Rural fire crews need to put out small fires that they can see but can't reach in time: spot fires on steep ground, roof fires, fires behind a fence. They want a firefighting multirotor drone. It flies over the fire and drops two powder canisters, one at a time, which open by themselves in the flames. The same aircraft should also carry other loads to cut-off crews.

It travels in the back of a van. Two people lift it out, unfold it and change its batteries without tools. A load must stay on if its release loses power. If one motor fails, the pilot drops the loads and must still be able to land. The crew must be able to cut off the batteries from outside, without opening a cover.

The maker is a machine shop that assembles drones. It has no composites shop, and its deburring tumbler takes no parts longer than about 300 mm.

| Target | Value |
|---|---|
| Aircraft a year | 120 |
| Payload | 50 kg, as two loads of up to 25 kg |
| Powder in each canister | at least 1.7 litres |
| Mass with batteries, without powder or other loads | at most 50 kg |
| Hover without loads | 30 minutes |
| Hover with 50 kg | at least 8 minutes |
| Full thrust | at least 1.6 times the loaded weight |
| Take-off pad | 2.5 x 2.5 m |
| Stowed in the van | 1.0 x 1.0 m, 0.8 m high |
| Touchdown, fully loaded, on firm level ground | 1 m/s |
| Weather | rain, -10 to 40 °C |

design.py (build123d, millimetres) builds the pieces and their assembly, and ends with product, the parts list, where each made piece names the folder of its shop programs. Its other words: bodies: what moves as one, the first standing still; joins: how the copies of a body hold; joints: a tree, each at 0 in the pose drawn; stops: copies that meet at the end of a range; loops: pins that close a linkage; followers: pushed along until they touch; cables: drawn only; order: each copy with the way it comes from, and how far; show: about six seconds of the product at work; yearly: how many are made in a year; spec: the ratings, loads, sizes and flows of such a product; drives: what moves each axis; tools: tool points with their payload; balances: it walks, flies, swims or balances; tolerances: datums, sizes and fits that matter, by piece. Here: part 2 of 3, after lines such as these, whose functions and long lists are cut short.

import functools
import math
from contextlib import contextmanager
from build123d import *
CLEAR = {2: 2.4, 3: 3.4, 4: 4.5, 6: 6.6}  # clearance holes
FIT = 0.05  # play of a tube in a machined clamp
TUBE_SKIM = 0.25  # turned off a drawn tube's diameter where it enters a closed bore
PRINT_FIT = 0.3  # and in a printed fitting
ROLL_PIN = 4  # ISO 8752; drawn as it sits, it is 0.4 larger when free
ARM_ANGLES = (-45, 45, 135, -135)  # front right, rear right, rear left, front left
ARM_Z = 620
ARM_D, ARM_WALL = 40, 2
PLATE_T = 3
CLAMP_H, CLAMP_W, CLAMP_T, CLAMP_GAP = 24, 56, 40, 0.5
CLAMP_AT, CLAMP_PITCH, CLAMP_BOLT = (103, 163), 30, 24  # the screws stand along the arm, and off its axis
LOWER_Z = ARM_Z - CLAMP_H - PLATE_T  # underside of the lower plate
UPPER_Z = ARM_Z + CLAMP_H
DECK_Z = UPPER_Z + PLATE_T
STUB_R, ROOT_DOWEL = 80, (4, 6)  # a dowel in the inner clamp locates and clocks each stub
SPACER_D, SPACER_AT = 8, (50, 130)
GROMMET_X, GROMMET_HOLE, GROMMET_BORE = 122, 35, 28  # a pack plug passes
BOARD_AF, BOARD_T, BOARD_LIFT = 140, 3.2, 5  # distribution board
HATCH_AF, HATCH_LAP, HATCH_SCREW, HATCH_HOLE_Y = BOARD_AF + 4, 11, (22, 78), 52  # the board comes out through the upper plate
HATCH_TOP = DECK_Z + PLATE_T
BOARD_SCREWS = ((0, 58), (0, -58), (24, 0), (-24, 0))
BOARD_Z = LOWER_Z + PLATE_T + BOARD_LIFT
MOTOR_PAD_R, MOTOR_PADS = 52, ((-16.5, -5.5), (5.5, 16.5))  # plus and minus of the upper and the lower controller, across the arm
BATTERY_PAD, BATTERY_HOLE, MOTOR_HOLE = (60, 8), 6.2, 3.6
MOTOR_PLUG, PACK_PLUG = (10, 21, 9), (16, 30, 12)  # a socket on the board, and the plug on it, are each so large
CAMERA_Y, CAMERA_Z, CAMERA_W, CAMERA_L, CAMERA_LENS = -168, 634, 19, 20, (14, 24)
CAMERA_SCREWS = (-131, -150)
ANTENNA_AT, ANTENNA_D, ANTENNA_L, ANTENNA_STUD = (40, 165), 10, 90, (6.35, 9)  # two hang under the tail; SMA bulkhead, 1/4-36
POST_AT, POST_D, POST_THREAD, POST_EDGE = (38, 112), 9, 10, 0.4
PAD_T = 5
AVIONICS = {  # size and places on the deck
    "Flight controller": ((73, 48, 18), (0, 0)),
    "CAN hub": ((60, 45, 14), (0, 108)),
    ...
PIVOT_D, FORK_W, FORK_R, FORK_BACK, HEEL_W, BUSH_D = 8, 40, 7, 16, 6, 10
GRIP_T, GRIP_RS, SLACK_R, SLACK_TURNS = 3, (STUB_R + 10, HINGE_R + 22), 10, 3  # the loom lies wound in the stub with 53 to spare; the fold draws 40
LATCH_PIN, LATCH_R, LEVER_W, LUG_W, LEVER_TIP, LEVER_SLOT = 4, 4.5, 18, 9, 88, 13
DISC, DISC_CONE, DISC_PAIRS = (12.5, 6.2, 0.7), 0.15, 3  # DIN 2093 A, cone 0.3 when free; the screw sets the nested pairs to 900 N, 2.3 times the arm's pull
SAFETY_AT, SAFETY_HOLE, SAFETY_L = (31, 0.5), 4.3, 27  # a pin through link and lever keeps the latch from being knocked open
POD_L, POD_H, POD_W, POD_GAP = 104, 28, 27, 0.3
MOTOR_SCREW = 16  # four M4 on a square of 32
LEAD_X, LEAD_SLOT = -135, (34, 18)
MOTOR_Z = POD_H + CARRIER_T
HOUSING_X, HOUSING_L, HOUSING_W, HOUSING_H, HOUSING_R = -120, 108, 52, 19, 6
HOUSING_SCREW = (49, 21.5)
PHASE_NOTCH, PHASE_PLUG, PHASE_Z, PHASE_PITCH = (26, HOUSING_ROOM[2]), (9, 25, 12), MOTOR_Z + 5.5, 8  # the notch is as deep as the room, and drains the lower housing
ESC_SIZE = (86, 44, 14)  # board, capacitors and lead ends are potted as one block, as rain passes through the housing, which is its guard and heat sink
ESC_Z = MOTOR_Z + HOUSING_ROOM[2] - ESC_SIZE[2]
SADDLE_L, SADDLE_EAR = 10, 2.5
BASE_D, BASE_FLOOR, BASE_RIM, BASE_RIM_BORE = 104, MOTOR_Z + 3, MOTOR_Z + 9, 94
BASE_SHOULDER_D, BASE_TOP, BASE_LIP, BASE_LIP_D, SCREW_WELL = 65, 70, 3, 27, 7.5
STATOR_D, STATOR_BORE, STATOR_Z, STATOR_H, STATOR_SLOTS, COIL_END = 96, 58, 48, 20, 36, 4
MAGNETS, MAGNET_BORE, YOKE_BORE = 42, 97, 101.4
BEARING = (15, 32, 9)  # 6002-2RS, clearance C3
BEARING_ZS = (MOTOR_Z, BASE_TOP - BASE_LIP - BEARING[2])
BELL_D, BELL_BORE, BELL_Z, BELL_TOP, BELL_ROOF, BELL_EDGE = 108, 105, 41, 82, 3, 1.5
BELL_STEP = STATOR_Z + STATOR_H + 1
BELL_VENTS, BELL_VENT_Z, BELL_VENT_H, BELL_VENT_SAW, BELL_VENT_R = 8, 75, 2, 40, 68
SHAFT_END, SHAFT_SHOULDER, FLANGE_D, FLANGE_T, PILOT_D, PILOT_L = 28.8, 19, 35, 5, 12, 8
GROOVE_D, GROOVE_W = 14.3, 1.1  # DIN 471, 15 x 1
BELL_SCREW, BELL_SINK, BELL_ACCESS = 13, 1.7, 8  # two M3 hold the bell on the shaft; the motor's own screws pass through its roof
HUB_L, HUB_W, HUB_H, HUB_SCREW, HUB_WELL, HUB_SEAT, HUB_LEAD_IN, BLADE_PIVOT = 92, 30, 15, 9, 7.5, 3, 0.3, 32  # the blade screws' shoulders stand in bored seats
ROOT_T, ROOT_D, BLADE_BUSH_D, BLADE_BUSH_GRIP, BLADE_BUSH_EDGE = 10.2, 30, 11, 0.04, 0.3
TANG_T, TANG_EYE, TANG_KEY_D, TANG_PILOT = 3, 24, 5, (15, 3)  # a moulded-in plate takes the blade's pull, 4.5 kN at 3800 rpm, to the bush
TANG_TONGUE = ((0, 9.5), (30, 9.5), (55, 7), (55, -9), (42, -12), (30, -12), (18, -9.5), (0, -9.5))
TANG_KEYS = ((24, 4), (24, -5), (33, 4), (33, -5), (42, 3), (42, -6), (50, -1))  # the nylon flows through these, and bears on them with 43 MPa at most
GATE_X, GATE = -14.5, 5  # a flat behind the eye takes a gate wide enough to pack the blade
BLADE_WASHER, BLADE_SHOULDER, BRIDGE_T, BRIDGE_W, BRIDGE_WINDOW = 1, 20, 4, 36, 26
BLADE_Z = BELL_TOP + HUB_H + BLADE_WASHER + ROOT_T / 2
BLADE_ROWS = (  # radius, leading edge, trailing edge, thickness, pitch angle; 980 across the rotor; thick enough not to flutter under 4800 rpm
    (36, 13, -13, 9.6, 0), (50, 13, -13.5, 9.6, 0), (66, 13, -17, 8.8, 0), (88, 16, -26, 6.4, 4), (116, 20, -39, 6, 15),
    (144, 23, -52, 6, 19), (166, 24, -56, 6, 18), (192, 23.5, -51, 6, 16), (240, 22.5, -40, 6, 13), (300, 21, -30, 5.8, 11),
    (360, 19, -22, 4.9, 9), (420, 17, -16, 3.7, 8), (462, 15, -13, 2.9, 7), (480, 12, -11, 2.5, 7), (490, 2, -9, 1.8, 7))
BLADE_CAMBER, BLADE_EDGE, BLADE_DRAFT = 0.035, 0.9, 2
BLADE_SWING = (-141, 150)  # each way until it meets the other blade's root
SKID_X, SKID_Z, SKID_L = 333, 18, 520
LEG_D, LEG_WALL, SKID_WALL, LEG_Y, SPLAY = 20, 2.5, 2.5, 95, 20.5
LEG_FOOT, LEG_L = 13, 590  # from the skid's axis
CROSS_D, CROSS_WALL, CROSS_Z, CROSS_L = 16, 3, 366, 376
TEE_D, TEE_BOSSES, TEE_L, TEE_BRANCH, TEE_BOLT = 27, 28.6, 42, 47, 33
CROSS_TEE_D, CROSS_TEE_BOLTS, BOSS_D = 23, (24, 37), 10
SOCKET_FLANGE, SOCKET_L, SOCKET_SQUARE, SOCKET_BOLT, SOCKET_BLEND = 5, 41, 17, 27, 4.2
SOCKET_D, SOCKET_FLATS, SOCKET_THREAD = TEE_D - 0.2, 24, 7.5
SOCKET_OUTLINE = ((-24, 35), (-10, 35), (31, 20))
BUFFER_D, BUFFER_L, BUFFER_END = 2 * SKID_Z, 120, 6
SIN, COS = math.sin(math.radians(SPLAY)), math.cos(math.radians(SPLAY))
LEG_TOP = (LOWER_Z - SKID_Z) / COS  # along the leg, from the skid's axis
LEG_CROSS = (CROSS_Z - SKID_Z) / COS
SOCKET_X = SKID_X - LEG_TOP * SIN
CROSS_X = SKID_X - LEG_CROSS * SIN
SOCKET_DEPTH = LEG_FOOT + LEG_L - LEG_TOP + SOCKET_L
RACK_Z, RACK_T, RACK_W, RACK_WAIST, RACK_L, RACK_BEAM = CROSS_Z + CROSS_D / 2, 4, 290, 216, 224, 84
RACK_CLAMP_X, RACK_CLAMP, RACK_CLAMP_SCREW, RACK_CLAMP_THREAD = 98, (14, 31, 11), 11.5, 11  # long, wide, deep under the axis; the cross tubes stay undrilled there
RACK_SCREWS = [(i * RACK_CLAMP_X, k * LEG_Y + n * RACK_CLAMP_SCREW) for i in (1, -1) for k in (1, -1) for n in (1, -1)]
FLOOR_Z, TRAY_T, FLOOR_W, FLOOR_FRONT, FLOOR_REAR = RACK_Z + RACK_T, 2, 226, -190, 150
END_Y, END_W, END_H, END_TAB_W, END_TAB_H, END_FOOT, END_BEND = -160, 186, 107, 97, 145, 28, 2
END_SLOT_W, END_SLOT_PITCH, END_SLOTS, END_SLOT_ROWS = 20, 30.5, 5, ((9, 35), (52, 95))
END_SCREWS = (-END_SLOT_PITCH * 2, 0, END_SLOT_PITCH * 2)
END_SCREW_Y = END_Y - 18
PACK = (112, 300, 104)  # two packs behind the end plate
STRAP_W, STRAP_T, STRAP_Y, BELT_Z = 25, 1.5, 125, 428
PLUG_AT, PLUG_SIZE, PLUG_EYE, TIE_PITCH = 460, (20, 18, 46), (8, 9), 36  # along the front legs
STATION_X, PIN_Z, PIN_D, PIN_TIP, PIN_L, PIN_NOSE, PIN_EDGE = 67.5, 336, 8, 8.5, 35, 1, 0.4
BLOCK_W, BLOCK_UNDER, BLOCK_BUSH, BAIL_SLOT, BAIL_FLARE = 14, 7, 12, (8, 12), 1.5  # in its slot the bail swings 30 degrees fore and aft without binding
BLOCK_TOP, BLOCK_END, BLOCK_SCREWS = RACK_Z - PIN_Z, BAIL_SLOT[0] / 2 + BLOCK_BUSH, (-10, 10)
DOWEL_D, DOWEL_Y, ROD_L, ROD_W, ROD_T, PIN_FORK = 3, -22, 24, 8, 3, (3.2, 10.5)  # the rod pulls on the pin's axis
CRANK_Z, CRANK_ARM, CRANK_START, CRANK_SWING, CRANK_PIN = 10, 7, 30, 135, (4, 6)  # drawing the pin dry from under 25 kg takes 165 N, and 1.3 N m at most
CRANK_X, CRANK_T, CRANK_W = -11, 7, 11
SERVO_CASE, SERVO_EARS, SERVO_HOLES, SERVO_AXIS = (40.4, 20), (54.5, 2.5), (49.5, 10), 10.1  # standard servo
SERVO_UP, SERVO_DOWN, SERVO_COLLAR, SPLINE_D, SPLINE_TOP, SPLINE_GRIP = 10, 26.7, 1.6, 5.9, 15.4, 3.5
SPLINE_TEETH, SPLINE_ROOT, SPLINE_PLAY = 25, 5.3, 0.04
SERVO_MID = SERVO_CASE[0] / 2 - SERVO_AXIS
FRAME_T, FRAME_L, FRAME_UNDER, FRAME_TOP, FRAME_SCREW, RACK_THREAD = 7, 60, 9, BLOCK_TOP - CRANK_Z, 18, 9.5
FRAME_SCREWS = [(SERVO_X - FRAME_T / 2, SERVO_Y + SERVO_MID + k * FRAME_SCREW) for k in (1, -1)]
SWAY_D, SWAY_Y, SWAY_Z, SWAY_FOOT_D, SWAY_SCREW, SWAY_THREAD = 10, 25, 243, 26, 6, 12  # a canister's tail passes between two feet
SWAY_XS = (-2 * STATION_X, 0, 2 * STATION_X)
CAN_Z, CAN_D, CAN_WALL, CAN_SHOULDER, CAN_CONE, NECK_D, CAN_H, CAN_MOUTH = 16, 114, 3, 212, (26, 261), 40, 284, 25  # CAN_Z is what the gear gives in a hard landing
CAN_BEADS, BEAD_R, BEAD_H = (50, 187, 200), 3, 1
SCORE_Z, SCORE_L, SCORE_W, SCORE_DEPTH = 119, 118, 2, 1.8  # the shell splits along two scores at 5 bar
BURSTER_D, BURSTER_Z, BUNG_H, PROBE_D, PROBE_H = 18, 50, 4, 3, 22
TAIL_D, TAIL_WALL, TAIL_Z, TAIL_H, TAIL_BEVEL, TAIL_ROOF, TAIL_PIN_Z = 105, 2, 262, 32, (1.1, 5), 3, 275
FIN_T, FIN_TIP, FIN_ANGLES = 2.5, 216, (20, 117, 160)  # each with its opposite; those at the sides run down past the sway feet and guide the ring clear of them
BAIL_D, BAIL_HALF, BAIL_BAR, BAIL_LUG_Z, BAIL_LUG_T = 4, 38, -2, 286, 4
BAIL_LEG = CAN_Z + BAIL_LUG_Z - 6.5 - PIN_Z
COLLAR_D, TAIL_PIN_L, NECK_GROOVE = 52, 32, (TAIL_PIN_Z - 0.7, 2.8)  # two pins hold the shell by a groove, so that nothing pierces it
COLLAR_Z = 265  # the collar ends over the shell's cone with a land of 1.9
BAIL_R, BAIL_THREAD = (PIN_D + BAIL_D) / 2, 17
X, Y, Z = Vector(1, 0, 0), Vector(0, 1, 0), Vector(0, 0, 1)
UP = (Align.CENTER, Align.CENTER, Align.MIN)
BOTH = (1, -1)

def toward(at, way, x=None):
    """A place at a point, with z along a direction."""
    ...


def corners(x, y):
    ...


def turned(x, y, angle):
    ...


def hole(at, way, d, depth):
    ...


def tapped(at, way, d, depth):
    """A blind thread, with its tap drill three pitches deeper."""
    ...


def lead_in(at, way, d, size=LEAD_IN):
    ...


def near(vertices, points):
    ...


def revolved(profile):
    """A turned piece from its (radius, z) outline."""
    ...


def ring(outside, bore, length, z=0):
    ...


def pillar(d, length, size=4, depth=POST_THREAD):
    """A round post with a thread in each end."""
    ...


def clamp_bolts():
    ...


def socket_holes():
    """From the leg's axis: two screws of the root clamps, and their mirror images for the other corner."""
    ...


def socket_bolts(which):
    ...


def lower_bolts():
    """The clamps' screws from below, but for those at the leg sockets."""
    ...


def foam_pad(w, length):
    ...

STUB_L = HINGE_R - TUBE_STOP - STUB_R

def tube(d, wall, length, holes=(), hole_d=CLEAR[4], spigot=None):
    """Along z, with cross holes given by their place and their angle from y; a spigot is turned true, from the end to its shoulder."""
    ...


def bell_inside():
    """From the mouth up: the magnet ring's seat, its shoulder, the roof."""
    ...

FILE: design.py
def make_motor_bell():
    r, pilot = BELL_D / 2, PILOT_D / 2
    with BuildPart() as bell:
        add(revolved([*bell_inside(), (pilot, BELL_TOP - BELL_ROOF), (pilot, BELL_TOP), (r - BELL_EDGE, BELL_TOP), (r, BELL_TOP - BELL_EDGE), (r, BELL_Z)]))
        with Locations((0, 0, BELL_VENT_Z)), PolarLocations(BELL_VENT_R, BELL_VENTS):
            Cylinder(BELL_VENT_SAW / 2, BELL_VENT_H, align=UP, mode=Mode.SUBTRACT)
        for x, y in corners(HUB_SCREW, HUB_SCREW):
            hole((x, y, BELL_TOP), -Z, CLEAR[4], BELL_ROOF)
        for x, y in corners(MOTOR_SCREW, MOTOR_SCREW):
            hole((x, y, BELL_TOP), -Z, BELL_ACCESS, BELL_ROOF)
        for k in BOTH:
            hole((0, k * BELL_SCREW, BELL_TOP), -Z, CLEAR[3], BELL_ROOF)
            lead_in((0, k * BELL_SCREW, BELL_TOP), -Z, CLEAR[3], BELL_SINK)
    return bell.part


def make_propeller_hub():
    with BuildPart() as hub:
        with BuildSketch():
            SlotOverall(HUB_L, HUB_W)
        extrude(amount=HUB_H)
        hole((0, 0, 0), Z, PILOT_D, HUB_H)
        lead_in((0, 0, 0), Z, PILOT_D)
        for x, y in corners(HUB_SCREW, HUB_SCREW):
            hole((x, y, 0), Z, CLEAR[4], HUB_H)
            hole((x, y, HUB_H), -Z, SCREW_WELL, HUB_WELL)
        for k in BOTH:
            hole((k * BLADE_PIVOT, 0, 0), Z, 6, HUB_H)
            hole((k * BLADE_PIVOT, 0, HUB_H), -Z, PIVOT_D, HUB_SEAT)
            lead_in((k * BLADE_PIVOT, 0, HUB_H), -Z, PIVOT_D, HUB_LEAD_IN)
    return hub.part


def make_hub_bridge():
    """Ties the blade screws' upper ends together; the hub's screws pass through its window."""
    with BuildPart() as bridge:
        with BuildSketch():
            SlotOverall(HUB_L, BRIDGE_W)
            RectangleRounded(BRIDGE_WINDOW, BRIDGE_WINDOW, 4, mode=Mode.SUBTRACT)
            with GridLocations(2 * BLADE_PIVOT, 0, 2, 1):
                Circle(PIVOT_D / 2, mode=Mode.SUBTRACT)
        extrude(amount=BRIDGE_T)
    return bridge.part


def make_blade_bush():
    """Pressed into the tang."""
    with BuildPart() as bush:
        Cylinder((BLADE_BUSH_D + BLADE_BUSH_GRIP) / 2, ROOT_T)
        chamfer(bush.edges().group_by(Axis.Z)[0], BLADE_BUSH_EDGE)
        hole((0, 0, -ROOT_T), Z, PIVOT_D, 2 * ROOT_T)
    return bush.part


def make_blade_tang():
    """The same for both hands; the mould holds it by the bush and by the pilot hole."""
    with BuildPart() as tang:
        with BuildSketch() as flat:
            Polygon(*TANG_TONGUE[::-1], align=None)
            Circle(TANG_EYE / 2)
            fillet(flat.vertices().filter_by(lambda corner: corner.X > 0), 4)
            Circle(BLADE_BUSH_D / 2, mode=Mode.SUBTRACT)
            with Locations((TANG_PILOT[0], 0)):
                Circle(TANG_PILOT[1] / 2, mode=Mode.SUBTRACT)
            with Locations(*TANG_KEYS):
                Circle(TANG_KEY_D / 2, mode=Mode.SUBTRACT)
        extrude(amount=TANG_T / 2, both=True)
    return tang.part


def blade_point(row, s, side):
    """At s along the chord from the leading edge: on the upper (1) or lower (-1) skin, or on the camber line (0)."""
    radius, front, back, thick, pitch = row
    foil = min(max(radius - 66, 0) / 50, 1)  # the neck is oval and grows into the aerofoil
    oval = math.sqrt(max(1 - abs(2 * s - 1) ** 3, 0)) / 2
    naca = 5 * (0.2969 * math.sqrt(s) - 0.126 * s - 0.3516 * s**2 + 0.2843 * s**3 - 0.1036 * s**4)
    half = (thick - BLADE_EDGE / 2) * (foil * naca + (1 - foil) * oval) + BLADE_EDGE / 2 * math.sqrt(s)
    camber = foil * BLADE_CAMBER * (front - back) * (4 * s * (1 - s) - 0.7)
    y, z = turned(front + s * (back - front), camber + side * half, pitch)
    return Vector(radius - BLADE_PIVOT, y, z)


def blade_section(row):
    steps = [(1 - math.cos(k * math.pi / 10)) / 2 for k in range(11)]
    points = [blade_point(row, s, 1) for s in steps[::-1]] + [blade_point(row, s, -1) for s in steps[1:]]
    return Face(Wire([Edge.make_spline(points, parameters=list(range(len(points)))), Edge.make_line(points[-1], points[0])]))


@functools.cache
def blade_body():
    with BuildPart() as body:
        loft([blade_section(row) for row in BLADE_ROWS])
    return body.part


@functools.cache
def make_blade_ccw():
    """From its pivot along x, leading edge toward +y."""
    with BuildPart() as blade:
        add(blade_body())
        r, lean = ROOT_D / 2, ROOT_T / 2 * math.tan(math.radians(BLADE_DRAFT))
        add(revolved([(0, -ROOT_T / 2), (r - lean, -ROOT_T / 2), (r, 0), (r - lean, ROOT_T / 2), (0, ROOT_T / 2)]))
        for k in BOTH:
            split(bisect_by=Plane((GATE_X, 0, 0), z_dir=(ROOT_T, 0, -k * lean)))
        hole((0, 0, -ROOT_T), Z, PIVOT_D, 2 * ROOT_T)
        hole((TANG_PILOT[0], 0, -ROOT_T), Z, TANG_PILOT[1], 2 * ROOT_T)
        add(make_blade_tang(), mode=Mode.SUBTRACT)
        add(make_blade_bush(), mode=Mode.SUBTRACT)
    return blade.part


def make_blade_cw():
    """As it sits on the lower motor, which hangs upside down."""
    with BuildPart() as blade:
        add(mirror(make_blade_ccw(), Plane.XY, mode=Mode.PRIVATE))
    return blade.part


# ================================================================ undercarriage
LEG_HOLES = [(at - LEG_FOOT, 0) for at in (TEE_BOLT, LEG_CROSS, LEG_TOP - SOCKET_BOLT)]
SKID_HOLES = [(SKID_L / 2 + k * LEG_Y, 0) for k in BOTH]
CROSS_HOLES = [(CROSS_L / 2 + k * (CROSS_X - at), 0) for k in BOTH for at in CROSS_TEE_BOLTS]
LEG_SPIGOT, SOCKET_SEAT = (LEG_L, LEG_L - round(SOCKET_DEPTH) - 1), LEG_D - TUBE_SKIM + FIT


def make_leg():
    return tube(LEG_D, LEG_WALL, LEG_L, LEG_HOLES, spigot=LEG_SPIGOT)


def make_skid():
    return tube(LEG_D, SKID_WALL, SKID_L, SKID_HOLES)


def make_cross_tube():
    return tube(CROSS_D, CROSS_WALL, CROSS_L, CROSS_HOLES)


def socket_side():
    """The socket's stem and its flange, seen along y."""
    down, across = Vector(SIN, 0, -COS), Vector(COS, 0, SIN)
    edges = [down * along + across * k * TEE_D / 2 for along, k in ((-10, -1), (SOCKET_L, -1), (SOCKET_L, 1), (-10, 1))]
    with BuildSketch(Plane.XZ) as side:
        Polygon(*[(p.X, p.Z) for p in edges], align=None)
        Rectangle(46, SOCKET_FLANGE, align=(Align.CENTER, Align.MAX))
        Rectangle(100, 100, align=(Align.CENTER, Align.MAX), mode=Mode.INTERSECT)
        fillet(near(side.vertices(), [(k * TEE_D / 2, -SOCKET_FLANGE) for k in BOTH]), SOCKET_BLEND)
    return side.sketch


def make_leg_socket():
    """From the leg's axis in the plate's underside; x outward."""
    down = Vector(SIN, 0, -COS)
    with BuildPart() as socket:
        extrude(socket_side(), amount=SOCKET_FLATS / 2, both=True)
        with BuildSketch(Plane(down * SOCKET_SQUARE, z_dir=down)):
            Circle(TEE_D)
            Circle(SOCKET_D / 2, mode=Mode.SUBTRACT)
        extrude(amount=SOCKET_L, mode=Mode.SUBTRACT)
        with BuildSketch() as flange:
            Polygon(*[(x, -y) for x, y in SOCKET_OUTLINE], *SOCKET_OUTLINE[::-1], align=None)
            fillet(flange.vertices(), 5)
        extrude(amount=-SOCKET_FLANGE)
        hole(down * SOCKET_L, -down, SOCKET_SEAT, SOCKET_DEPTH)
        lead_in(down * SOCKET_L, -down, SOCKET_SEAT)
        hole(down * SOCKET_BOLT - Y * TEE_D, Y, CLEAR[4], 2 * TEE_D)
        for x, y in socket_holes():
            hole((x, y, 0), -Z, CLEAR[4], SOCKET_FLANGE + 3)
    return socket.part


def cross_bolt(at, way, across):
    """A bolt's hole, with a boss for its head and one for its nut."""
    with Locations(toward(at, way)):
        Cylinder(BOSS_D / 2, across)
        Cylinder(CLEAR[4] / 2, across, mode=Mode.SUBTRACT)


def make_skid_tee():
    """The skid along y, the leg along z."""
    with BuildPart() as tee:
        Cylinder(TEE_D / 2 + 0.5, TEE_L, rotation=(90, 0, 0))
        Cylinder(TEE_D / 2, TEE_BRANCH, align=UP)
        chamfer(tee.edges().filter_by(GeomType.CIRCLE).filter_by(lambda e: e.is_closed), 1)
        cross_bolt((0, 0, TEE_BOLT), Y, TEE_BOSSES)
        cross_bolt((0, 0, 0), X, TEE_BOSSES)
        hole((0, -TEE_L, 0), Y, LEG_D + PRINT_FIT, 2 * TEE_L)
        hole((0, 0, LEG_FOOT), Z, LEG_D + PRINT_FIT, TEE_BRANCH)
        for at, way in (((0, 0, TEE_BRANCH), -Z), ((0, TEE_L / 2, 0), -Y), ((0, -TEE_L / 2, 0), Y)):
            lead_in(at, way, LEG_D + PRINT_FIT)
    return tee.part


def make_cross_tee():
    """From where the axes meet; the cross tube leaves toward -x."""
    up = Vector(-SIN, 0, COS)
    with BuildPart() as tee:
        with Locations(toward((0, 0, 0), up)):
            Cylinder(TEE_D / 2, TEE_L)
        with Locations(toward((0, 0, 0), -X)):
            Cylinder(CROSS_TEE_D / 2, TEE_BRANCH, align=UP)
        chamfer(tee.edges().filter_by(GeomType.CIRCLE).filter_by(lambda e: e.is_closed), 1)
        cross_bolt((0, 0, 0), Y, TEE_BOSSES)
        for at in CROSS_TEE_BOLTS:
            cross_bolt((-at, 0, 0), Y, TEE_BOSSES)
        hole(up * -TEE_L, up, LEG_D + PRINT_FIT, 2 * TEE_L)
        hole((CROSS_L / 2 - CROSS_X, 0, 0), -X, CROSS_D + PRINT_FIT, TEE_BRANCH)
        lead_in((-TEE_BRANCH, 0, 0), X, CROSS_D + PRINT_FIT)
        for k in BOTH:
            lead_in(up * k * TEE_L / 2, up * -k, LEG_D + PRINT_FIT)
    return tee.part


def make_skid_buffer():
    """A rubber cap, 0.4 tight on the skid, whose end is at z = 0."""
    mouth, r = BUFFER_END - BUFFER_L, LEG_D / 2 - 0.2
    with BuildPart() as buffer:
        with BuildSketch(Plane.XZ) as half:
            Polygon((0, 0), (r, 0), (r, mouth + 1), (r + 1, mouth), (BUFFER_D / 2, mouth), (BUFFER_D / 2, BUFFER_END), (0, BUFFER_END), align=None)
            fillet(near(half.vertices(), [(BUFFER_D / 2, BUFFER_END)]), 6)
        revolve(axis=Axis.Z)
    return buffer.part


# ================================================================ tray, rack and releases
def release_screws():
    """Where the blocks and servo frames hang under the rack plate."""
    return [(s * STATION_X + x, y) for s in BOTH for x, y in [(0, y) for y in BLOCK_SCREWS] + FRAME_SCREWS]


def make_rack_plate():
    with BuildPart() as plate:
        with BuildSketch() as flat:
            Rectangle(RACK_W, RACK_BEAM)
            Rectangle(RACK_WAIST, RACK_L)
            fillet(flat.vertices(), 8)
            with Locations(*release_screws(), *RACK_SCREWS):
                Circle(CLEAR[4] / 2, mode=Mode.SUBTRACT)
            with Locations(*[(x, SWAY_Y) for x in SWAY_XS]):
                Circle(CLEAR[SWAY_SCREW] / 2, mode=Mode.SUBTRACT)
        extrude(amount=RACK_T)
    return plate.part


def make_rack_clamp():
    """From the cross tube's axis; it stops short of the rack plate, so that its screws squeeze the tube."""
    length, width, under = RACK_CLAMP
    top = CROSS_D / 2 - CLAMP_GAP
    with BuildPart() as clamp:
        with BuildSketch(Plane.YZ) as side:
            with Locations((0, -under)):
                Rectangle(width, under + top, align=(Align.CENTER, Align.MIN))
            fillet(side.vertices().group_by(Axis.Y)[0], 5)
            with Locations((0, CROSS_D / 2)):
                SlotCenterToCenter(CROSS_D, CROSS_D, rotation=90, mode=Mode.SUBTRACT)
        extrude(amount=length / 2, both=True)
        for k in BOTH:
            tapped((0, k * RACK_CLAMP_SCREW, top), -Z, 4, RACK_CLAMP_THREAD)
    return clamp.part


def make_tray_floor():
    with BuildPart() as floor:
        with BuildSketch():
            with Locations((0, (FLOOR_FRONT + FLOOR_REAR) / 2)):
                RectangleRounded(FLOOR_W, FLOOR_REAR - FLOOR_FRONT, 6)
            with Locations((0, -15)):
                RectangleRounded(FLOOR_W - 18, 108, 8, mode=Mode.SUBTRACT)  # over the release screws
            with Locations(*RACK_SCREWS, *[(x, END_SCREW_Y) for x in END_SCREWS]):
                Circle(CLEAR[4] / 2, mode=Mode.SUBTRACT)
        extrude(amount=TRAY_T)
    return floor.part


def end_face():
    """The upright face, from the floor up."""
    start = END_BEND + TRAY_T
    with BuildSketch() as face:
        with Locations((0, start)):
            Rectangle(END_W, END_H - start, align=(Align.CENTER, Align.MIN))
            Rectangle(END_TAB_W, END_TAB_H - start, align=(Align.CENTER, Align.MIN))
        fillet(near(face.vertices(), [(k * END_TAB_W / 2, END_H) for k in BOTH]), 14)
        fillet(near(face.vertices(), [(k * END_TAB_W / 2, END_TAB_H) for k in BOTH] + [(k * END_W / 2, END_H) for k in BOTH]), 3)
        for low, high in END_SLOT_ROWS:
            with Locations((0, (low + high) / 2)), GridLocations(END_SLOT_PITCH, 0, END_SLOTS, 1):
                SlotOverall(high - low, END_SLOT_W, rotation=90, mode=Mode.SUBTRACT)
    return face.sketch


def make_end_plate():
    """The packs' side of it is y = 0, and its foot points forward."""
    start = END_BEND + TRAY_T
    with BuildPart() as plate:
        extrude(Plane.XZ * end_face(), amount=TRAY_T)
        with BuildSketch(Plane.YZ):
            with Locations((-start, start)):
                Circle(start)
                Circle(END_BEND, mode=Mode.SUBTRACT)
                Rectangle(start, start, align=(Align.MIN, Align.MAX), mode=Mode.INTERSECT)
            with Locations((-start, 0)):
                Rectangle(END_FOOT - start, TRAY_T, align=(Align.MAX, Align.MIN))
        extrude(amount=END_W / 2, both=True)
        for x in END_SCREWS:
            hole((x, END_SCREW_Y - END_Y, 0), Z, CLEAR[4], TRAY_T)
    return plate.part


def make_battery_pad():
    return foam_pad(2 * PACK[0], 28)


def make_sway_post():
    return pillar(SWAY_D, RACK_Z - SWAY_Z, SWAY_SCREW, SWAY_THREAD)


def make_sway_foot():
    return ring(SWAY_FOOT_D, CLEAR[SWAY_SCREW], TRAY_T)


def make_release_block():
    width, top = BAIL_SLOT
    with BuildPart() as block:
        with BuildSketch(Plane.YZ) as side:
            with Locations((0, -BLOCK_UNDER)):
                Rectangle(2 * BLOCK_END, BLOCK_TOP + BLOCK_UNDER, align=(Align.CENTER, Align.MIN))
                SlotOverall(2 * (top + BLOCK_UNDER), width, rotation=90, mode=Mode.SUBTRACT)
            chamfer(near(side.vertices(), [(k * width / 2, -BLOCK_UNDER) for k in BOTH]), BAIL_FLARE)
        extrude(amount=BLOCK_W / 2, both=True)
        for k in BOTH:
            hole((0, k * BLOCK_END, 0), Y * -k, BUSH_D, BLOCK_END)
            lead_in((0, k * BLOCK_END, 0), Y * -k, BUSH_D)
        for y in BLOCK_SCREWS:
            tapped((0, y, BLOCK_TOP), -Z, 4, RACK_THREAD)
    return block.part


def pin_fork():
    with BuildSketch(Plane.XZ) as slot:
        with Locations((0, -PIN_L)):
            SlotOverall(2 * PIN_FORK[1], PIN_FORK[0], rotation=90)
    return slot.sketch


def make_release_pin():
    """Along z, its tip at z = 0; it runs dry in two lined bushes."""
    r = (PIN_D - FIT) / 2
    with BuildPart() as pin:
        add(revolved([(0, -PIN_L), (r - PIN_EDGE, -PIN_L), (r, PIN_EDGE - PIN_L), (r, -PIN_NOSE), (r - PIN_NOSE, 0), (0, 0)]))
        extrude(pin_fork(), amount=PIN_D, both=True, mode=Mode.SUBTRACT)
        hole((-PIN_D, 0, DOWEL_Y - PIN_TIP), X, DOWEL_D + FIT, 2 * PIN_D)
    return pin.part


ROD_EYES = ((0, CRANK_PIN[0]), (ROD_L, DOWEL_D + FIT))


def make_release_rod():
    """From the crank's pin along x to the dowel."""
    with BuildPart() as rod:
        with BuildSketch():
            with Locations((ROD_L / 2, 0)):
                SlotCenterToCenter(ROD_L, ROD_W)
        extrude(amount=ROD_T)
        for x, d in ROD_EYES:
            hole((x, 0, 0), Z, d, ROD_T)
    return rod.part


def spline(play=0):
    """The servo's 25-tooth serration."""
    return [turned((d + play) / 2, 0, 360 * (n + part) / SPLINE_TEETH) for n in range(SPLINE_TEETH)
            for d, part in ((SPLINE_D, -0.1), (SPLINE_D, 0.1), (SPLINE_ROOT, 0.4), (SPLINE_ROOT, 0.6))]


def make_release_crank():
    with BuildPart() as crank:
        with BuildSketch():
            with Locations((CRANK_ARM / 2, 0)):
                SlotCenterToCenter(CRANK_ARM, CRANK_W)
        extrude(amount=CRANK_T)
        with BuildSketch():
            Polygon(*spline(SPLINE_PLAY), align=None)
        extrude(amount=SPLINE_GRIP, mode=Mode.SUBTRACT)
        hole((0, 0, 0), Z, CLEAR[3], CRANK_T)
        hole((CRANK_ARM, 0, 0), Z, 3, CRANK_T)
    return crank.part


def make_servo_frame():
    """About the middle of the servo's case; y is up. It is open below, so the servo goes in with its lead on."""
    with BuildPart() as frame:
        with BuildSketch():
            with Locations((0, -FRAME_UNDER)):
                Rectangle(FRAME_L, FRAME_TOP + FRAME_UNDER, align=(Align.CENTER, Align.MIN))
            with Locations((0, SERVO_CASE[1] / 2 + 1)):
                RectangleRounded(SERVO_CASE[0] + 1.2, 2 * SERVO_CASE[1], 3.2, align=(Align.CENTER, Align.MAX), mode=Mode.SUBTRACT)
            with GridLocations(*SERVO_HOLES, 2, 2):
                Circle(1.5, mode=Mode.SUBTRACT)
        extrude(amount=-FRAME_T)
        for k in BOTH:
            tapped((k * FRAME_SCREW, FRAME_TOP, -FRAME_T / 2), -Y, 4, RACK_THREAD)
    return frame.part


# ================================================================ canisters
def canister_body(wall):
    r, neck = CAN_D / 2 - wall, NECK_D / 2 - wall
    slope = (CAN_D / 2 - CAN_CONE[0]) / (CAN_CONE[1] - CAN_SHOULDER)
    shoulder = (r, CAN_SHOULDER - wall * math.tan(math.atan(slope) / 2))
    throat = (neck, shoulder[1] + (r - neck) / slope)
    with BuildPart() as body:
        with BuildSketch(Plane.XZ) as half:
            with BuildLine():
                RadiusArc((0, wall), (r, CAN_D / 2), -r)
                Polyline((r, CAN_D / 2), shoulder, throat, (neck, CAN_H - wall), (0, CAN_H - wall), (0, wall))
            make_face()
            for corner, radius in ((shoulder, 25 - wall), (throat, 4 + wall), ((neck, CAN_H - wall), 6 - wall)):
                fillet(near(half.vertices(), [corner]), radius)
            with Locations((NECK_D / 2, NECK_GROOVE[0])):
                Circle(NECK_GROOVE[1] + wall, mode=Mode.SUBTRACT)
            for z in () if wall else CAN_BEADS:
                with Locations((math.sqrt(r * r - max(r - z, 0) ** 2) + BEAD_H - BEAD_R, z)):
                    Circle(BEAD_R)
        revolve(axis=Axis.Z)
    return body.part


def shell_score():
    with BuildSketch(Plane.YZ.offset(CAN_D / 2), Plane.YZ.offset(-CAN_D / 2)) as scores:
        with Locations((0, SCORE_Z)):
            SlotOverall(SCORE_L, SCORE_W, rotation=90)
    return scores.sketch


def make_canister_shell():
    with BuildPart() as shell:
        add(canister_body(0))
        add(canister_body(CAN_WALL), mode=Mode.SUBTRACT)
        hole((0, 0, CAN_H), -Z, CAN_MOUTH, 2 * CAN_WALL)
        extrude(shell_score(), amount=SCORE_DEPTH, both=True, mode=Mode.SUBTRACT)
    return shell.part


def make_canister_tail():
    r, top = TAIL_D / 2, TAIL_Z + TAIL_H
    with BuildPart() as tail:
        for angle in (*FIN_ANGLES, *[a + 180 for a in FIN_ANGLES]):
            with BuildSketch(Plane.XZ.rotated((0, 0, angle))):
                Polygon((NECK_D / 2 + 1, TAIL_Z), (r - 1, FIN_TIP), (r - 0.2, FIN_TIP), (r - 0.2, top), (NECK_D / 2 + 1, top), align=None)
            extrude(amount=FIN_T / 2, both=True)
        add(revolved([(r - TAIL_WALL, TAIL_Z), (r - TAIL_BEVEL[0], TAIL_Z), (r, TAIL_Z + TAIL_BEVEL[1]), (r, top), (r - TAIL_WALL, top)]))
        add(ring(COLLAR_D, NECK_D + 1, top - COLLAR_Z, COLLAR_Z))
        add(ring(COLLAR_D - 1, 4 * PROBE_D, TAIL_ROOF, CAN_H + BUNG_H + PRINT_FIT))  # holds the activator in when it fires
        with Locations((0, 0, 1)):
            add(canister_body(0), mode=Mode.SUBTRACT)
        with Locations((0, 0, BAIL_LUG_Z)), PolarLocations(r - 1, 2):
            Box(r - COLLAR_D / 2 + 1, 12, BAIL_LUG_T, align=(Align.MAX, Align.CENTER, Align.MIN))
        for k in BOTH:
            hole((k * BAIL_HALF, 0, BAIL_LUG_Z), Z, CLEAR[BAIL_D], BAIL_LUG_T)
            hole((k * COLLAR_D / 2, k * NECK_D / 2, TAIL_PIN_Z), X * -k, ROLL_PIN, COLLAR_D)
            hole((-k * COLLAR_D / 2, k * NECK_D / 2, TAIL_PIN_Z), X * -k, ROLL_PIN + 2, NECK_D)  # way in for pin and punch
    return tail.part


def bail_corners():
    peak = BAIL_R * math.sqrt(2)
    half = [(BAIL_HALF, BAIL_LEG), (BAIL_HALF, BAIL_BAR), (peak - BAIL_BAR, BAIL_BAR)]
    return [(-x, 0, z) for x, z in half] + [(0, 0, peak)] + [(x, 0, z) for x, z in half[::-1]]


def make_canister_bail():
    """A wire whose bight sits on the release pin; M4 on both legs."""
    with BuildPart() as bail:
        with BuildLine():
            FilletPolyline(*bail_corners(), radius=BAIL_R)
        with BuildSketch(Plane.XY.offset(BAIL_LEG)):
            with Locations((-BAIL_HALF, 0)):
                Circle(BAIL_D / 2)
        sweep()
    return bail.part


# ================================================================ bought parts, modelled simply
def make_cap_screw(d, length):  # ISO 4762
    head, key = {2: (3.8, 1.5), 3: (5.5, 2.5), 4: (7, 3)}[d]
    with BuildPart() as screw:
        add(revolved([(0, -length), (d / 2, -length), (d / 2, 0), (head / 2, 0), (head / 2, 0.9 * d), (0.45 * head, d), (0, d)]))
        with BuildSketch(Plane.XY.offset(d)):
            RegularPolygon(key / 2, 6, major_radius=False)
        extrude(amount=-0.55 * d, mode=Mode.SUBTRACT)
    return screw.part


def make_button_screw(d, length):  # ISO 7380
    head, high = 1.9 * d, 0.55 * d
    with BuildPart() as screw:
        add(revolved([(0, -length), (d / 2, -length), (d / 2, 0), (head / 2, 0), (head / 2, 0.15 * high), (0.45 * head, 0.4 * high), (0.22 * head, high), (0, high)]))
        with BuildSketch(Plane.XY.offset(high)):
            RegularPolygon(0.31 * d, 6, major_radius=False)
        extrude(amount=-0.6 * high, mode=Mode.SUBTRACT)
    return screw.part


def make_countersunk_screw(d, length):  # ISO 10642
    r = round(1.12 * d, 1) - 0.05
    with BuildPart() as screw:
        add(revolved([(0, -length), (d / 2, -length), (d / 2, d / 2 - r), (r, 0), (0, 0)]))
        with BuildSketch():
            RegularPolygon(d / 3, 6, major_radius=False)
        extrude(amount=-0.4 * d, mode=Mode.SUBTRACT)
    return screw.part


def make_tapping_screw():
    return revolved([(0, -9.5), (1.45, -9.5), (1.45, 0), (2.8, 0), (2.8, 1.4), (1.8, 2.2), (0, 2.2)])

def make_nut(d, locking=True):  # ISO 10511, ISO 4032
    flats, high, whole = {3: (5.5, 2.4, 4), 4: (7, 3.2, 5), 6: (10, 5.2, 7)}[d]
    with BuildPart() as nut:
        with BuildSketch():
            RegularPolygon(flats / 2, 6, major_radius=False)
        extrude(amount=high)
        if locking:
            Cylinder(0.46 * flats, whole, align=UP)
        hole((0, 0, 0), Z, d, whole)
    return nut.part


def make_shoulder_screw(d, length):  # ISO 7379; the shoulder's end at z = 0
    size, reach, neck, neck_l, head, high = {4: (3, 7, 2.2, 1.5, 7, 3), 8: (6, 11, 4.6, 2.6, 13, 5.5)}[d]
    r, top = d / 2 - 0.015, length + high
    with BuildPart() as screw:
        add(revolved([(0, -reach), (size / 2, -reach), (size / 2, -neck_l), (neck / 2, -neck_l), (neck / 2, 0), (r, 0), (r, length),
                      (head / 2, length), (head / 2, top - 0.5), (head / 2 - 0.5, top), (0, top)]))
        with BuildSketch(Plane.XY.offset(top)):
            RegularPolygon(d / 4, 6, major_radius=False)
        extrude(amount=-0.6 * high, mode=Mode.SUBTRACT)
    return screw.part


def make_disc_spring():
    """As fitted; its outer edge stands on z = 0."""
    outside, bore, t = DISC
    return revolved([(outside / 2, 0), (outside / 2, t), (bore / 2, t + DISC_CONE), (bore / 2, DISC_CONE)])


def make_dowel(d, length):  # ISO 8734, and ISO 8742 without its grooves
    return revolved([(0, 0), (0.4 * d, 0), (d / 2, 0.1 * d), (d / 2, length - 0.1 * d), (0.4 * d, length), (0, length)])


def make_circlip():
    with BuildPart() as clip:
        with BuildSketch():
            with Locations((0, 0.4)):
                Circle(GROOVE_D / 2 + 1.8)
            with Locations((0, -GROOVE_D / 2)):
                Rectangle(10, 5.4)
            Circle(GROOVE_D / 2, mode=Mode.SUBTRACT)
            with Locations((0, -GROOVE_D / 2)):
                Rectangle(3.3, 8, mode=Mode.SUBTRACT)
        extrude(amount=1)
    return clip.part


def make_stator():
    with BuildPart() as stator:
        with BuildSketch(Plane.XY.offset(STATOR_Z)):
            Circle(STATOR_BORE / 2 + 4.5)
            with PolarLocations(STATOR_D / 2 - 7.7, STATOR_SLOTS):
                Rectangle(15.2, 3)
            Circle(STATOR_BORE / 2, mode=Mode.SUBTRACT)
        extrude(amount=STATOR_H)
        with Locations((0, 0, STATOR_Z - COIL_END)), PolarLocations(STATOR_D / 2 - 7.7, STATOR_SLOTS):
            Box(11.5, 5.4, STATOR_H + 2 * COIL_END, align=UP)
    return stator.part


def make_magnet_ring():
    with BuildPart() as rotor:
        with BuildSketch(Plane.XY.offset(STATOR_Z - 1)):
            Circle(BELL_BORE / 2 - 0.03)
            Circle(YOKE_BORE / 2, mode=Mode.SUBTRACT)
            with PolarLocations(MAGNET_BORE / 2 + 1.3, MAGNETS):
                Rectangle(2.6, 6)
        extrude(amount=BELL_STEP - STATOR_Z + 1)
    return rotor.part


def make_box(size, radius=3):
    with BuildPart() as box:
        with BuildSketch():
            RectangleRounded(*size[:2], radius)
        extrude(amount=size[2])
        chamfer(box.edges().group_by(Axis.Z)[-1], radius / 3)
    return box.part


def make_avionics(name):
    size = AVIONICS[name][0]
    with BuildPart() as unit:
        add(make_box(size, size[0] / 2 - 0.5 if name == "Satellite receiver" else 3))
        if name == "Radio":  # its fan
            hole((0, 0, size[2]), -Z, 38, 5)
            with Locations((0, 0, size[2] - 5)):
                Cylinder(7, 4, align=UP)
                with PolarLocations(12, 7):
                    Box(12, 1.2, 4, align=UP)
        elif name != "Satellite receiver":  # its rows of keyed sockets
            with Locations((0, 0, size[2] - 3)), GridLocations(10, size[1], int(size[0] // 12), 2):
                Box(7, 5, 3, mode=Mode.SUBTRACT)
    return unit.part


def make_camera():
    with BuildPart() as camera:
        Box(CAMERA_W, CAMERA_L, CAMERA_W)
        with Locations(toward((0, 0, 0), -Y)):
            Cylinder(CAMERA_LENS[0] / 2, CAMERA_LENS[1], align=UP)
        for k in BOTH:
            hole((k * CAMERA_W / 2, 0, 0), X * -k, 2, 4.5)
    return camera.part


def make_antenna():
    """It hangs from z = 0, and its socket's thread stands up through the plate."""
    r, stud = ANTENNA_D / 2, ANTENNA_STUD[0] / 2
    return revolved([(0, -ANTENNA_L), (r - 2, -ANTENNA_L), (r - 1, 1 - ANTENNA_L), (r, -18), (r + 1, -16), (r + 1, 0), (stud, 0), (stud, ANTENNA_STUD[1]), (0, ANTENNA_STUD[1])])


def make_antenna_nut():
    with BuildPart() as nut:
        with BuildSketch():
            RegularPolygon(4, 6, major_radius=False)
            Circle(ANTENNA_STUD[0] / 2, mode=Mode.SUBTRACT)
        extrude(amount=2)
    return nut.part


def make_grommet():
    a, b, c = GROMMET_BORE / 2, GROMMET_HOLE / 2, GROMMET_HOLE / 2 + 2.5
    return revolved([(a, -2), (c, -2), (c, 0), (b, 0), (b, PLATE_T), (c, PLATE_T), (c, PLATE_T + 2), (a, PLATE_T + 2)])


def make_strap(w, h):
    """A closed band round w x h, along z."""
    with BuildPart() as strap:
        with BuildSketch():
            RectangleRounded(w + 2 * STRAP_T, h + 2 * STRAP_T, STRAP_T + 0.1)
            Rectangle(w, h, mode=Mode.SUBTRACT)
        extrude(amount=STRAP_W / 2, both=True)
    return strap.part


def make_cable_tie():
    """Round a leg and the socket beside it."""
    with BuildPart() as tie:
        with BuildSketch():
            for grow, mode in ((1, Mode.ADD), (0, Mode.SUBTRACT)):
                with BuildSketch(mode=mode):
                    Circle(LEG_D / 2 + grow)
                    Rectangle(LEG_D / 2 + PLUG_SIZE[0] + grow, LEG_D + 2 * grow, align=(Align.MAX, Align.CENTER))
            with Locations((LEG_D / 2 + 0.2, 0)):
                Rectangle(6, 5, align=(Align.MIN, Align.CENTER))
        extrude(amount=1.8, both=True)
    return tie.part


def make_battery_socket():
    with BuildPart() as socket:
        Box(PLUG_SIZE[0], LEG_D, PLUG_SIZE[2])
        fillet(socket.edges().filter_by(Axis.Y), 4)
        with Locations((0, LEG_D / 2, 0)):
            Box(14, 20, 24, mode=Mode.SUBTRACT)
        hole((0, -LEG_D / 2, PLUG_EYE[1]), Y, PLUG_EYE[0], 8)
    return socket.part


def make_battery_plug():
    with BuildPart() as plug:
        Box(14, 20, 24)
        Box(18, 18, 28, align=(Align.CENTER, Align.MIN, Align.CENTER))
    return plug.part


def plug_tongue(size):
    """Its one cut corner keys it."""
    with BuildSketch() as tongue:
        Rectangle(size[0] - 2.4, size[1] - 2.4)
        chamfer(near(tongue.vertices(), [size[:2]]), 2.5)
    return tongue.sketch


def make_board_socket(size, pitch, hole_d):
    with BuildPart() as socket:
        Box(*size, align=UP)
        extrude(Pos(0, 0, size[2]) * plug_tongue(size), amount=2 - size[2], mode=Mode.SUBTRACT)
        with Locations((0, 0, -BOARD_T - 1)), GridLocations(0, pitch, 1, 2):
            Cylinder(hole_d / 2 - 0.05, BOARD_T + 1, align=UP)
    return socket.part


def make_board_plug(size):
    """On the board its leads leave sideways, toward +x."""
    with BuildPart() as plug:
        add(make_box(size, 1.5))
        extrude(plug_tongue(size), amount=2 - size[2])
    return plug.part


def make_speed_controller():
    """The phase plug's socket is in its outer end."""
    with BuildPart() as controller:
        add(make_box(ESC_SIZE, 6))
        extrude(toward((ESC_SIZE[0] / 2, 0, PHASE_Z - ESC_Z), X, Z) * plug_tongue(PHASE_PLUG), amount=2 - PHASE_PLUG[2], mode=Mode.SUBTRACT)
    return controller.part


def make_lead_grommet():
    """Oval, and curved to the arm tube, whose axis is x."""
    r, (length, width) = ARM_D / 2, LEAD_SLOT
    with BuildPart() as grommet:
        for outside, inside, grow in ((r + 1.5, r, 5), (r, r - ARM_WALL, 0), (r - ARM_WALL, r - ARM_WALL - 1.5, 5)):
            with BuildPart():
                with BuildSketch():
                    SlotOverall(length + grow, width + grow)
                    SlotOverall(length - 3, width - 3, mode=Mode.SUBTRACT)
                extrude(amount=ARM_D)
                add(Rot(0, 90, 0) * ring(2 * outside, 2 * inside, 2 * length, -length), mode=Mode.INTERSECT)
    return grommet.part


def make_safety_pin():
    """From under its knob; the sprung ball in its tip is left out."""
    r = (LATCH_PIN - FIT) / 2
    return revolved([(0, -SAFETY_L), (r - 0.6, -SAFETY_L), (r, 1 - SAFETY_L), (r, 0), (3, 0), (3, 3), (4.5, 4), (4.5, 6), (0, 6)])


def make_servo_case():
    with BuildPart() as case:
        with BuildSketch(Plane.XY.offset(-SERVO_DOWN)):
            with Locations((SERVO_MID, 0)):
                RectangleRounded(*SERVO_CASE, 1)
        extrude(amount=SERVO_UP + SERVO_DOWN)
        with BuildSketch():
            with Locations((SERVO_MID, 0)):
                RectangleRounded(SERVO_EARS[0], SERVO_CASE[1], 1.6)
                with GridLocations(*SERVO_HOLES, 2, 2):
                    Circle(2.2, mode=Mode.SUBTRACT)
        extrude(amount=SERVO_EARS[1])
        Cylinder(6.5, SERVO_UP + SERVO_COLLAR, align=UP)
        hole((0, 0, SERVO_UP + SERVO_COLLAR), -Z, SPLINE_D + 0.1, 6)
    return case.part


def make_servo_output():
    with BuildPart() as output:
        with Locations((0, 0, SERVO_UP + SERVO_COLLAR - 6)):
            Cylinder(SPLINE_D / 2 + 0.01, 6, align=UP)
        with BuildSketch(Plane.XY.offset(SERVO_UP + SERVO_COLLAR)):
            Polygon(*spline(), align=None)
        extrude(amount=SPLINE_TOP - SERVO_UP - SERVO_COLLAR)
        hole((0, 0, SPLINE_TOP), -Z, 3, 6)
    return output.part


def make_activator():
    """Its barbed bung seals the mouth; the burster lies down the middle of the powder, and the heat probe stands out on top."""
    r, barb, top = CAN_MOUTH / 2, CAN_H - CAN_WALL - 0.8, CAN_H + BUNG_H
    return revolved([(0, BURSTER_Z), (BURSTER_D / 2, BURSTER_Z), (BURSTER_D / 2, CAN_H - 16), (r - 1, CAN_H - 14), (r - 1, barb - 4), (r + 0.7, barb), (r + 0.2, barb),
                     (r + 0.2, CAN_H), (16, CAN_H), (16, top), (PROBE_D / 2, top), (PROBE_D / 2, top + PROBE_H), (0, top + PROBE_H)])


# ================================================================ where each copy sits, and how it gets there
PLACES, BODIES, HARDWARE, FOLDED = {}, {"frame": []}, {}, {}
ORDER, JOINS, JOINTS, STOPS, LOOPS, FOLLOWERS, DRIVES, TOOLS, CABLES = ([] for _ in range(9))
BENCH = [ORDER]  # the steps being written: the product's, or those of a group built aside
HERE = Location()
FLIP = Rot(180, 0, 0)


def point(at, p=(0, 0, 0)):
    return [round(v, 3) for v in (at * Pos(*p)).position]


def direction(at, way):
    return [round(v, 6) for v in ((at * Pos(*Vector(way).normalized())).position - at.position)]


def copy_of(piece, at, body):
    PLACES.setdefault(piece, []).append(at)
    name = f"{piece}-{len(PLACES[piece])}"
    BODIES.setdefault(body, []).append(name)
    return name


def put(piece, at, body="frame", way=Z, travel=40, joined=None, **how):
    """One copy and its step; way is in the copy's own coordinates."""
    name = copy_of(piece, at, body)
    BENCH[-1].append({"put": [name], **(how or {"from": direction(at, way), "travel": travel})})
    JOINS.extend([name, other, kind] for other, kind in (joined or {}).items())
    return name


@contextmanager
def aside(name, way=None, travel=60, path=None):
    BENCH.append([])
    yield
    steps = BENCH.pop()
    BENCH[-1] += [{"group": name, "steps": steps}, {"put": ["@" + name], **({"path": path} if path else {"from": list(way), "travel": travel})}]


def screw(kind, d, length, at, body="frame", well=0):
    piece, standard = f"{kind} screw M{d}x{length}", {"Cap": "ISO4762", "Button": "ISO7380", "Countersunk": "ISO10642"}[kind]
    HARDWARE[piece] = {"bought": f"{standard} M{d}x{length}", "finish": "stainless steel" if kind == "Button" else "blackened steel"}
    return put(piece, at, body, travel=length + 2 + well)


def bolt(length, at, grip, kind="Button", d=4):
    """A screw whose head bears at a place, and a locknut on the far side of the grip."""
    screw(kind, d, length, at)
    put(f"Locknut M{d}", at * Pos(0, 0, -grip) * FLIP, travel=8)


def hinge(name, on, at, p=(0, 0, 0), axis=Z, **more):
    JOINTS.append({"name": name, "type": "hinge", "on": on, "moves": name, "at": point(at, p), "axis": direction(at, axis), **more})


def cable(d, colour, *through):
    """Each point: body, place, position and direction there."""
    CABLES.append({"d": d, "finish": f"{colour} rubber", "through": [[body, point(at, p), direction(at, way)] for body, at, p, way in through]})


def frame_cable(d, colour, *through):
    cable(d, colour, *[("frame", HERE, p, way) for p, way in through])


def arm_place(k):
    return Rot(0, 0, ARM_ANGLES[k]) * Pos(0, 0, ARM_Z)


def leg_place(s, y):
    return toward((s * SKID_X, y, SKID_Z), (-s * SIN, 0, COS), (s * COS, 0, SIN))


def outward(s, x, y, z):
    return Pos(s * x, y, z) * Rot(0, 0, 0 if s > 0 else 180)


def board_seats():
    seats = [("Pack", PACK_PLUG, outward(s, BATTERY_PAD[0], 0, BOARD_Z + BOARD_T)) for s in BOTH]
    return seats + [("Motor", MOTOR_PLUG, Rot(0, 0, angle) * Pos(MOTOR_PAD_R, sum(pads) / 2, BOARD_Z + BOARD_T)) for angle in ARM_ANGLES for pads in MOTOR_PADS]


def fit_lower_deck():
    put("Lower plate", Pos(0, 0, LOWER_Z))
    for k in range(4):
        inner, outer = [put("Root clamp", arm_place(k) * Pos(r, 0, 0)) for r in CLAMP_AT]
        put("Root dowel", arm_place(k) * Pos(CLAMP_AT[0], 0, -CLAMP_H), joined={inner: "press"})
    for x, y in corners(*SPACER_AT):
        put("Plate spacer", Pos(x, y, LOWER_Z + PLATE_T))
    for x, y in lower_bolts() + corners(*SPACER_AT):
        screw("Button", 4, 12, Pos(x, y, LOWER_Z) * FLIP)
    for s in BOTH:
        put("Grommet", Pos(s * GROMMET_X, 0, LOWER_Z), travel=10)
    for x, y in BOARD_SCREWS:
        put("Insulating post", Pos(x, y, LOWER_Z + PLATE_T))
    with aside("board", Z):
        board = put("Distribution board", Pos(0, 0, BOARD_Z))
        for kind, size, at in board_seats():
            put(f"{kind} socket", at, joined={board: "solder"})
    for x, y in BOARD_SCREWS:
        bolt(16, Pos(x, y, LOWER_Z) * FLIP, PLATE_T + BOARD_LIFT + BOARD_T, d=3)
    with aside("camera", Z):
        put("Camera bracket", Pos(0, 0, LOWER_Z + PLATE_T))
        camera = put("Camera", Pos(0, CAMERA_Y, CAMERA_Z))
        put("Camera seal", toward((0, CAMERA_Y - CAMERA_LENS[1], CAMERA_Z), -Y), joined={camera: "glue"})
        for s in BOTH:
            screw("Cap", 2, 6, toward((s * (CAMERA_W / 2 + 2.7), CAMERA_Y, CAMERA_Z), X * s))
    for y in CAMERA_SCREWS:
        put("Tapping screw", Pos(0, y, LOWER_Z) * FLIP, travel=12)
    for s in BOTH:
        put("Antenna", Pos(s * ANTENNA_AT[0], ANTENNA_AT[1], LOWER_Z), way=-Z, travel=12)
        put("Antenna nut", Pos(s * ANTENNA_AT[0], ANTENNA_AT[1], LOWER_Z + PLATE_T), travel=10)


def fit_gear_side(s):
    skid = leg_place(s, 0) * toward((0, -SKID_L / 2, 0), Y, Z)
    tube_name = put("Skid", skid)
    for k in BOTH:
        y = k * LEG_Y
        leg, tee = leg_place(s, y), outward(s, CROSS_X, y, CROSS_Z)
        put("Skid tee", leg, way=Y * k * s, travel=200)
        bolt(35, leg * toward((TEE_BOSSES / 2, 0, 0), X), TEE_BOSSES)
        put("Leg", leg * Pos(0, 0, LEG_FOOT))
        put("Cross tee", tee, way=(-SIN, 0, COS), travel=260)
        put("Leg socket", outward(s, SOCKET_X, y, LOWER_Z), way=(-SIN, 0, COS))
        for along, length, grip in ((TEE_BOLT, 35, TEE_BOSSES), (LEG_CROSS, 35, TEE_BOSSES), (LEG_TOP - SOCKET_BOLT, 30, SOCKET_FLATS)):
            bolt(length, leg * toward((0, k * s * grip / 2, along), Y * k * s), grip)
        put("Skid buffer", toward((s * SKID_X, k * SKID_L / 2, SKID_Z), Y * k), travel=BUFFER_L, joined={tube_name: "press"})


def fit_undercarriage():
    with aside("undercarriage", -Z):
        fit_gear_side(-1)
        for k in BOTH:
            put("Cross tube", toward((-CROSS_L / 2, k * LEG_Y, CROSS_Z), X, Z))
        with aside("right side", X):
            fit_gear_side(1)
        for s, k in corners(1, 1):
            for at in CROSS_TEE_BOLTS:
                bolt(35, toward((s * (CROSS_X - at), k * (LEG_Y + TEE_BOSSES / 2), CROSS_Z), Y * k), TEE_BOSSES)
    for x, y in socket_bolts(slice(2)):
        screw("Button", 4, 16, Pos(x, y, LOWER_Z - SOCKET_FLANGE) * FLIP)
    for x, y in socket_bolts(slice(2, 3)):
        screw("Button", 4, 14, Pos(x, y, LOWER_Z - SOCKET_FLANGE) * FLIP)
    for x, y in socket_bolts(slice(3, 4)):
        bolt(14, Pos(x, y, LOWER_Z - SOCKET_FLANGE) * FLIP, SOCKET_FLANGE + PLATE_T)


def fit_upper_deck():
    for k in range(4):
        stub = put("Stub", arm_place(k) * toward((STUB_R, 0, 0), X, Z), way=X)
        inner, outer = [put("Root cap", arm_place(k) * Pos(r, 0, 0), joined={stub: "clamp"}) for r in CLAMP_AT]
        put("Arm collar", arm_place(k) * toward((CLAMP_AT[1] + CLAMP_T / 2, 0, 0), X, Y), travel=STUB_L, joined={outer: "glue"})
    with aside("deck", Z):
        put("Upper plate", Pos(0, 0, UPPER_Z))
        for x, y in corners(*POST_AT):
            put("Canopy post", Pos(x, y, DECK_Z))
            screw("Button", 4, 10, Pos(x, y, UPPER_Z) * FLIP)
    for x, y in clamp_bolts():
        screw("Cap", 4, 40, Pos(x, y, DECK_Z))
    for x, y in corners(*SPACER_AT):
        screw("Button", 4, 12, Pos(x, y, DECK_Z))


def fit_hatch():
    """The arms' looms have come through the stubs with their plugs on; they are clamped and plugged in through the hatch's opening."""
    for k in range(4):
        path = [direction(arm_place(k), -X), [0, 0, 1], direction(arm_place(k), -X), [0, 0, 1]]
        put("Cable clamp", arm_place(k) * toward((GRIP_RS[0], 0, 0), X, Z), joined={f"Stub-{k + 1}": "press"},
            path=[[v * far for v in way] for way, far in zip(path, (15, 4, 10, 60))])
    for kind, size, at in board_seats():
        plug = put(f"{kind} plug", at * Pos(0, 0, size[2]))
        JOINS.append([plug, plug.replace("plug", "socket"), "press"])
    with aside("hatch", Z):
        hatch = put("Hatch", Pos(0, 0, DECK_Z))
        for k in BOTH:
            put("Grommet", Pos(0, k * HATCH_HOLE_Y, DECK_Z), travel=10)
    for x, y in corners(*HATCH_SCREW):
        screw("Button", 3, 6, Pos(x, y, HATCH_TOP))
    pad = put("Damping pad", Pos(0, 0, HATCH_TOP), joined={hatch: "glue"})
    for name, (size, *places) in AVIONICS.items():
        damped = name == "Flight controller"
        for x, y in places:
            put(name, Pos(x, y, HATCH_TOP + PAD_T if damped else DECK_Z), joined={pad if damped else "Upper plate-1": "glue"})


def roll_pins(at, x, r, body, held):
    for s in BOTH:
        put("Roll pin", at * toward((x, s * r, 0), Y * s), body, travel=8, joined={name: "press" for name in held})


def fit_bearing(at, fixed, turning):
    outer, inner = copy_of("Bearing outer ring", at, fixed), copy_of("Bearing inner ring", at, turning)
    BENCH[-1].append({"put": [outer, inner], "from": direction(at, -Z), "travel": 45})
    return outer, inner


def fit_controller(label, motor, arm):
    put("Lead grommet", motor * Pos(LEAD_X, 0, 0), arm, travel=12)
    with aside(f"controller {label}", direction(motor, Z)):
        housing = put("Controller housing", motor * Pos(HOUSING_X, 0, MOTOR_Z), arm)
        controller = put("Speed controller", motor * Pos(HOUSING_X, 0, ESC_Z), arm, -Z, joined={housing: "glue"})
        put("Carrier plate", motor * Pos(0, 0, POD_H), arm, -Z)
        put("Controller saddle", motor * Pos(HOUSING_X - HOUSING_SCREW[0], 0, 0), arm, -Z)
        for x, y in corners(*HOUSING_SCREW):
            screw("Button", 3, 12, motor * Pos(HOUSING_X + x, y, POD_H - SADDLE_EAR * (x < 0)) * FLIP, arm)
    put("Phase plug", motor * toward((HOUSING_X + ESC_SIZE[0] / 2, 0, PHASE_Z), X, Z), arm, travel=25, joined={controller: "press"})  # on the motor's leads


def fit_motor(label, motor, hub, arm):
    """Built and run up on the bench, it goes on and comes off as a closed unit."""
    rotor = f"rotor {label}"
    with aside(f"motor {label}", direction(motor, Z)):
        base = put("Motor base", motor, arm)
        stator = put("Stator", motor, arm, joined={base: "glue"})
        rings = [fit_bearing(motor * Pos(0, 0, BEARING_ZS[1]), arm, rotor)]
        put("Bearing spacer", motor * Pos(0, 0, BEARING_ZS[0] + BEARING[2]), arm, -Z)
        rings.append(fit_bearing(motor * Pos(0, 0, BEARING_ZS[0]), arm, rotor))
        with aside(f"bell {label}", direction(motor, Z)):  # balanced to G6.3 with putty inside its rim; its shaft is in the upper bearing before the magnets reach the stator
            bell = put("Motor bell", hub, rotor)
            magnets = put("Magnet ring", hub, rotor, -Z, joined={bell: "glue"})
            shaft = put("Motor shaft", hub, rotor, -Z, 50)
            for k in BOTH:
                screw("Countersunk", 3, 8, hub * Pos(0, k * BELL_SCREW, BELL_TOP - 0.05), rotor)
        for outer, inner in rings:  # the outer rings are pressed in with retaining compound for 175 C; the shaft slides in by hand, and its compound sets with 50 N of preload on the pair
            JOINS.extend([[outer, base, "press"], [inner, shaft, "glue"]])
        put("Circlip", hub * Pos(0, 0, MOTOR_Z - 1), rotor, -Z, 6)
    for x, y in corners(MOTOR_SCREW, MOTOR_SCREW):
        screw("Cap", 4, 20, motor * Pos(x, y, BASE_RIM), arm, well=BELL_TOP - BASE_RIM)
    hinge(rotor, arm, motor)
    DRIVES.append({"joint": rotor, "by": [stator, magnets], "rated": 6, "peak": 9.5, "speed": 3800 * 6})  # 63 A and 100 A in the phases


def fit_propeller(label, hub, swings, hand):
    """Its blades are paired to 0.1 g, and it is balanced before it is bolted on as a unit. Gives their joints."""
    rotor, joints, seat, top = f"rotor {label}", [f"blade {label} {letter}" for letter in "ab"], BELL_TOP + HUB_H, BLADE_Z + ROOT_T / 2
    pivots = [hub * Rot(0, 0, turn) * Pos(BLADE_PIVOT, 0, 0) for turn in (0, 180)]
    with aside(f"propeller {label}", direction(hub, Z)):
        put("Propeller hub", hub * Pos(0, 0, BELL_TOP), rotor)
        for pivot, joint, swing in zip(pivots, joints, swings):
            put("Blade washer", pivot * Pos(0, 0, seat), rotor)
            at = pivot * Pos(0, 0, BLADE_Z) * Rot(0, 0, swing)
            with aside(f"moulded {joint}", direction(hub, Z)):
                tang = put("Blade tang", at, joint)
                bush = put("Blade bush", at * (HERE if hand == "CCW" else FLIP), joint, joined={tang: "press"})
                blade = put(f"Blade {hand}", at, joint, joined={tang: "overmould", bush: "overmould"})
            washer = put("Blade washer", pivot * Pos(0, 0, top), rotor)
            hinge(joint, rotor, pivot, (0, 0, BLADE_Z), range=[end - swing for end in BLADE_SWING], holds_by=[washer, blade])
        put("Hub bridge", hub * Pos(0, 0, top + BLADE_WASHER), rotor)
        for pivot in pivots:
            put("Wave washer", pivot * Pos(0, 0, top + BLADE_WASHER + BRIDGE_T), rotor)
            put("Blade screw", pivot * Pos(0, 0, seat - HUB_SEAT), rotor, travel=40)
    for x, y in corners(HUB_SCREW, HUB_SCREW):
        screw("Cap", 4, 16, hub * Pos(x, y, seat - HUB_WELL), rotor, well=HUB_WELL + BLADE_SHOULDER)
    return joints
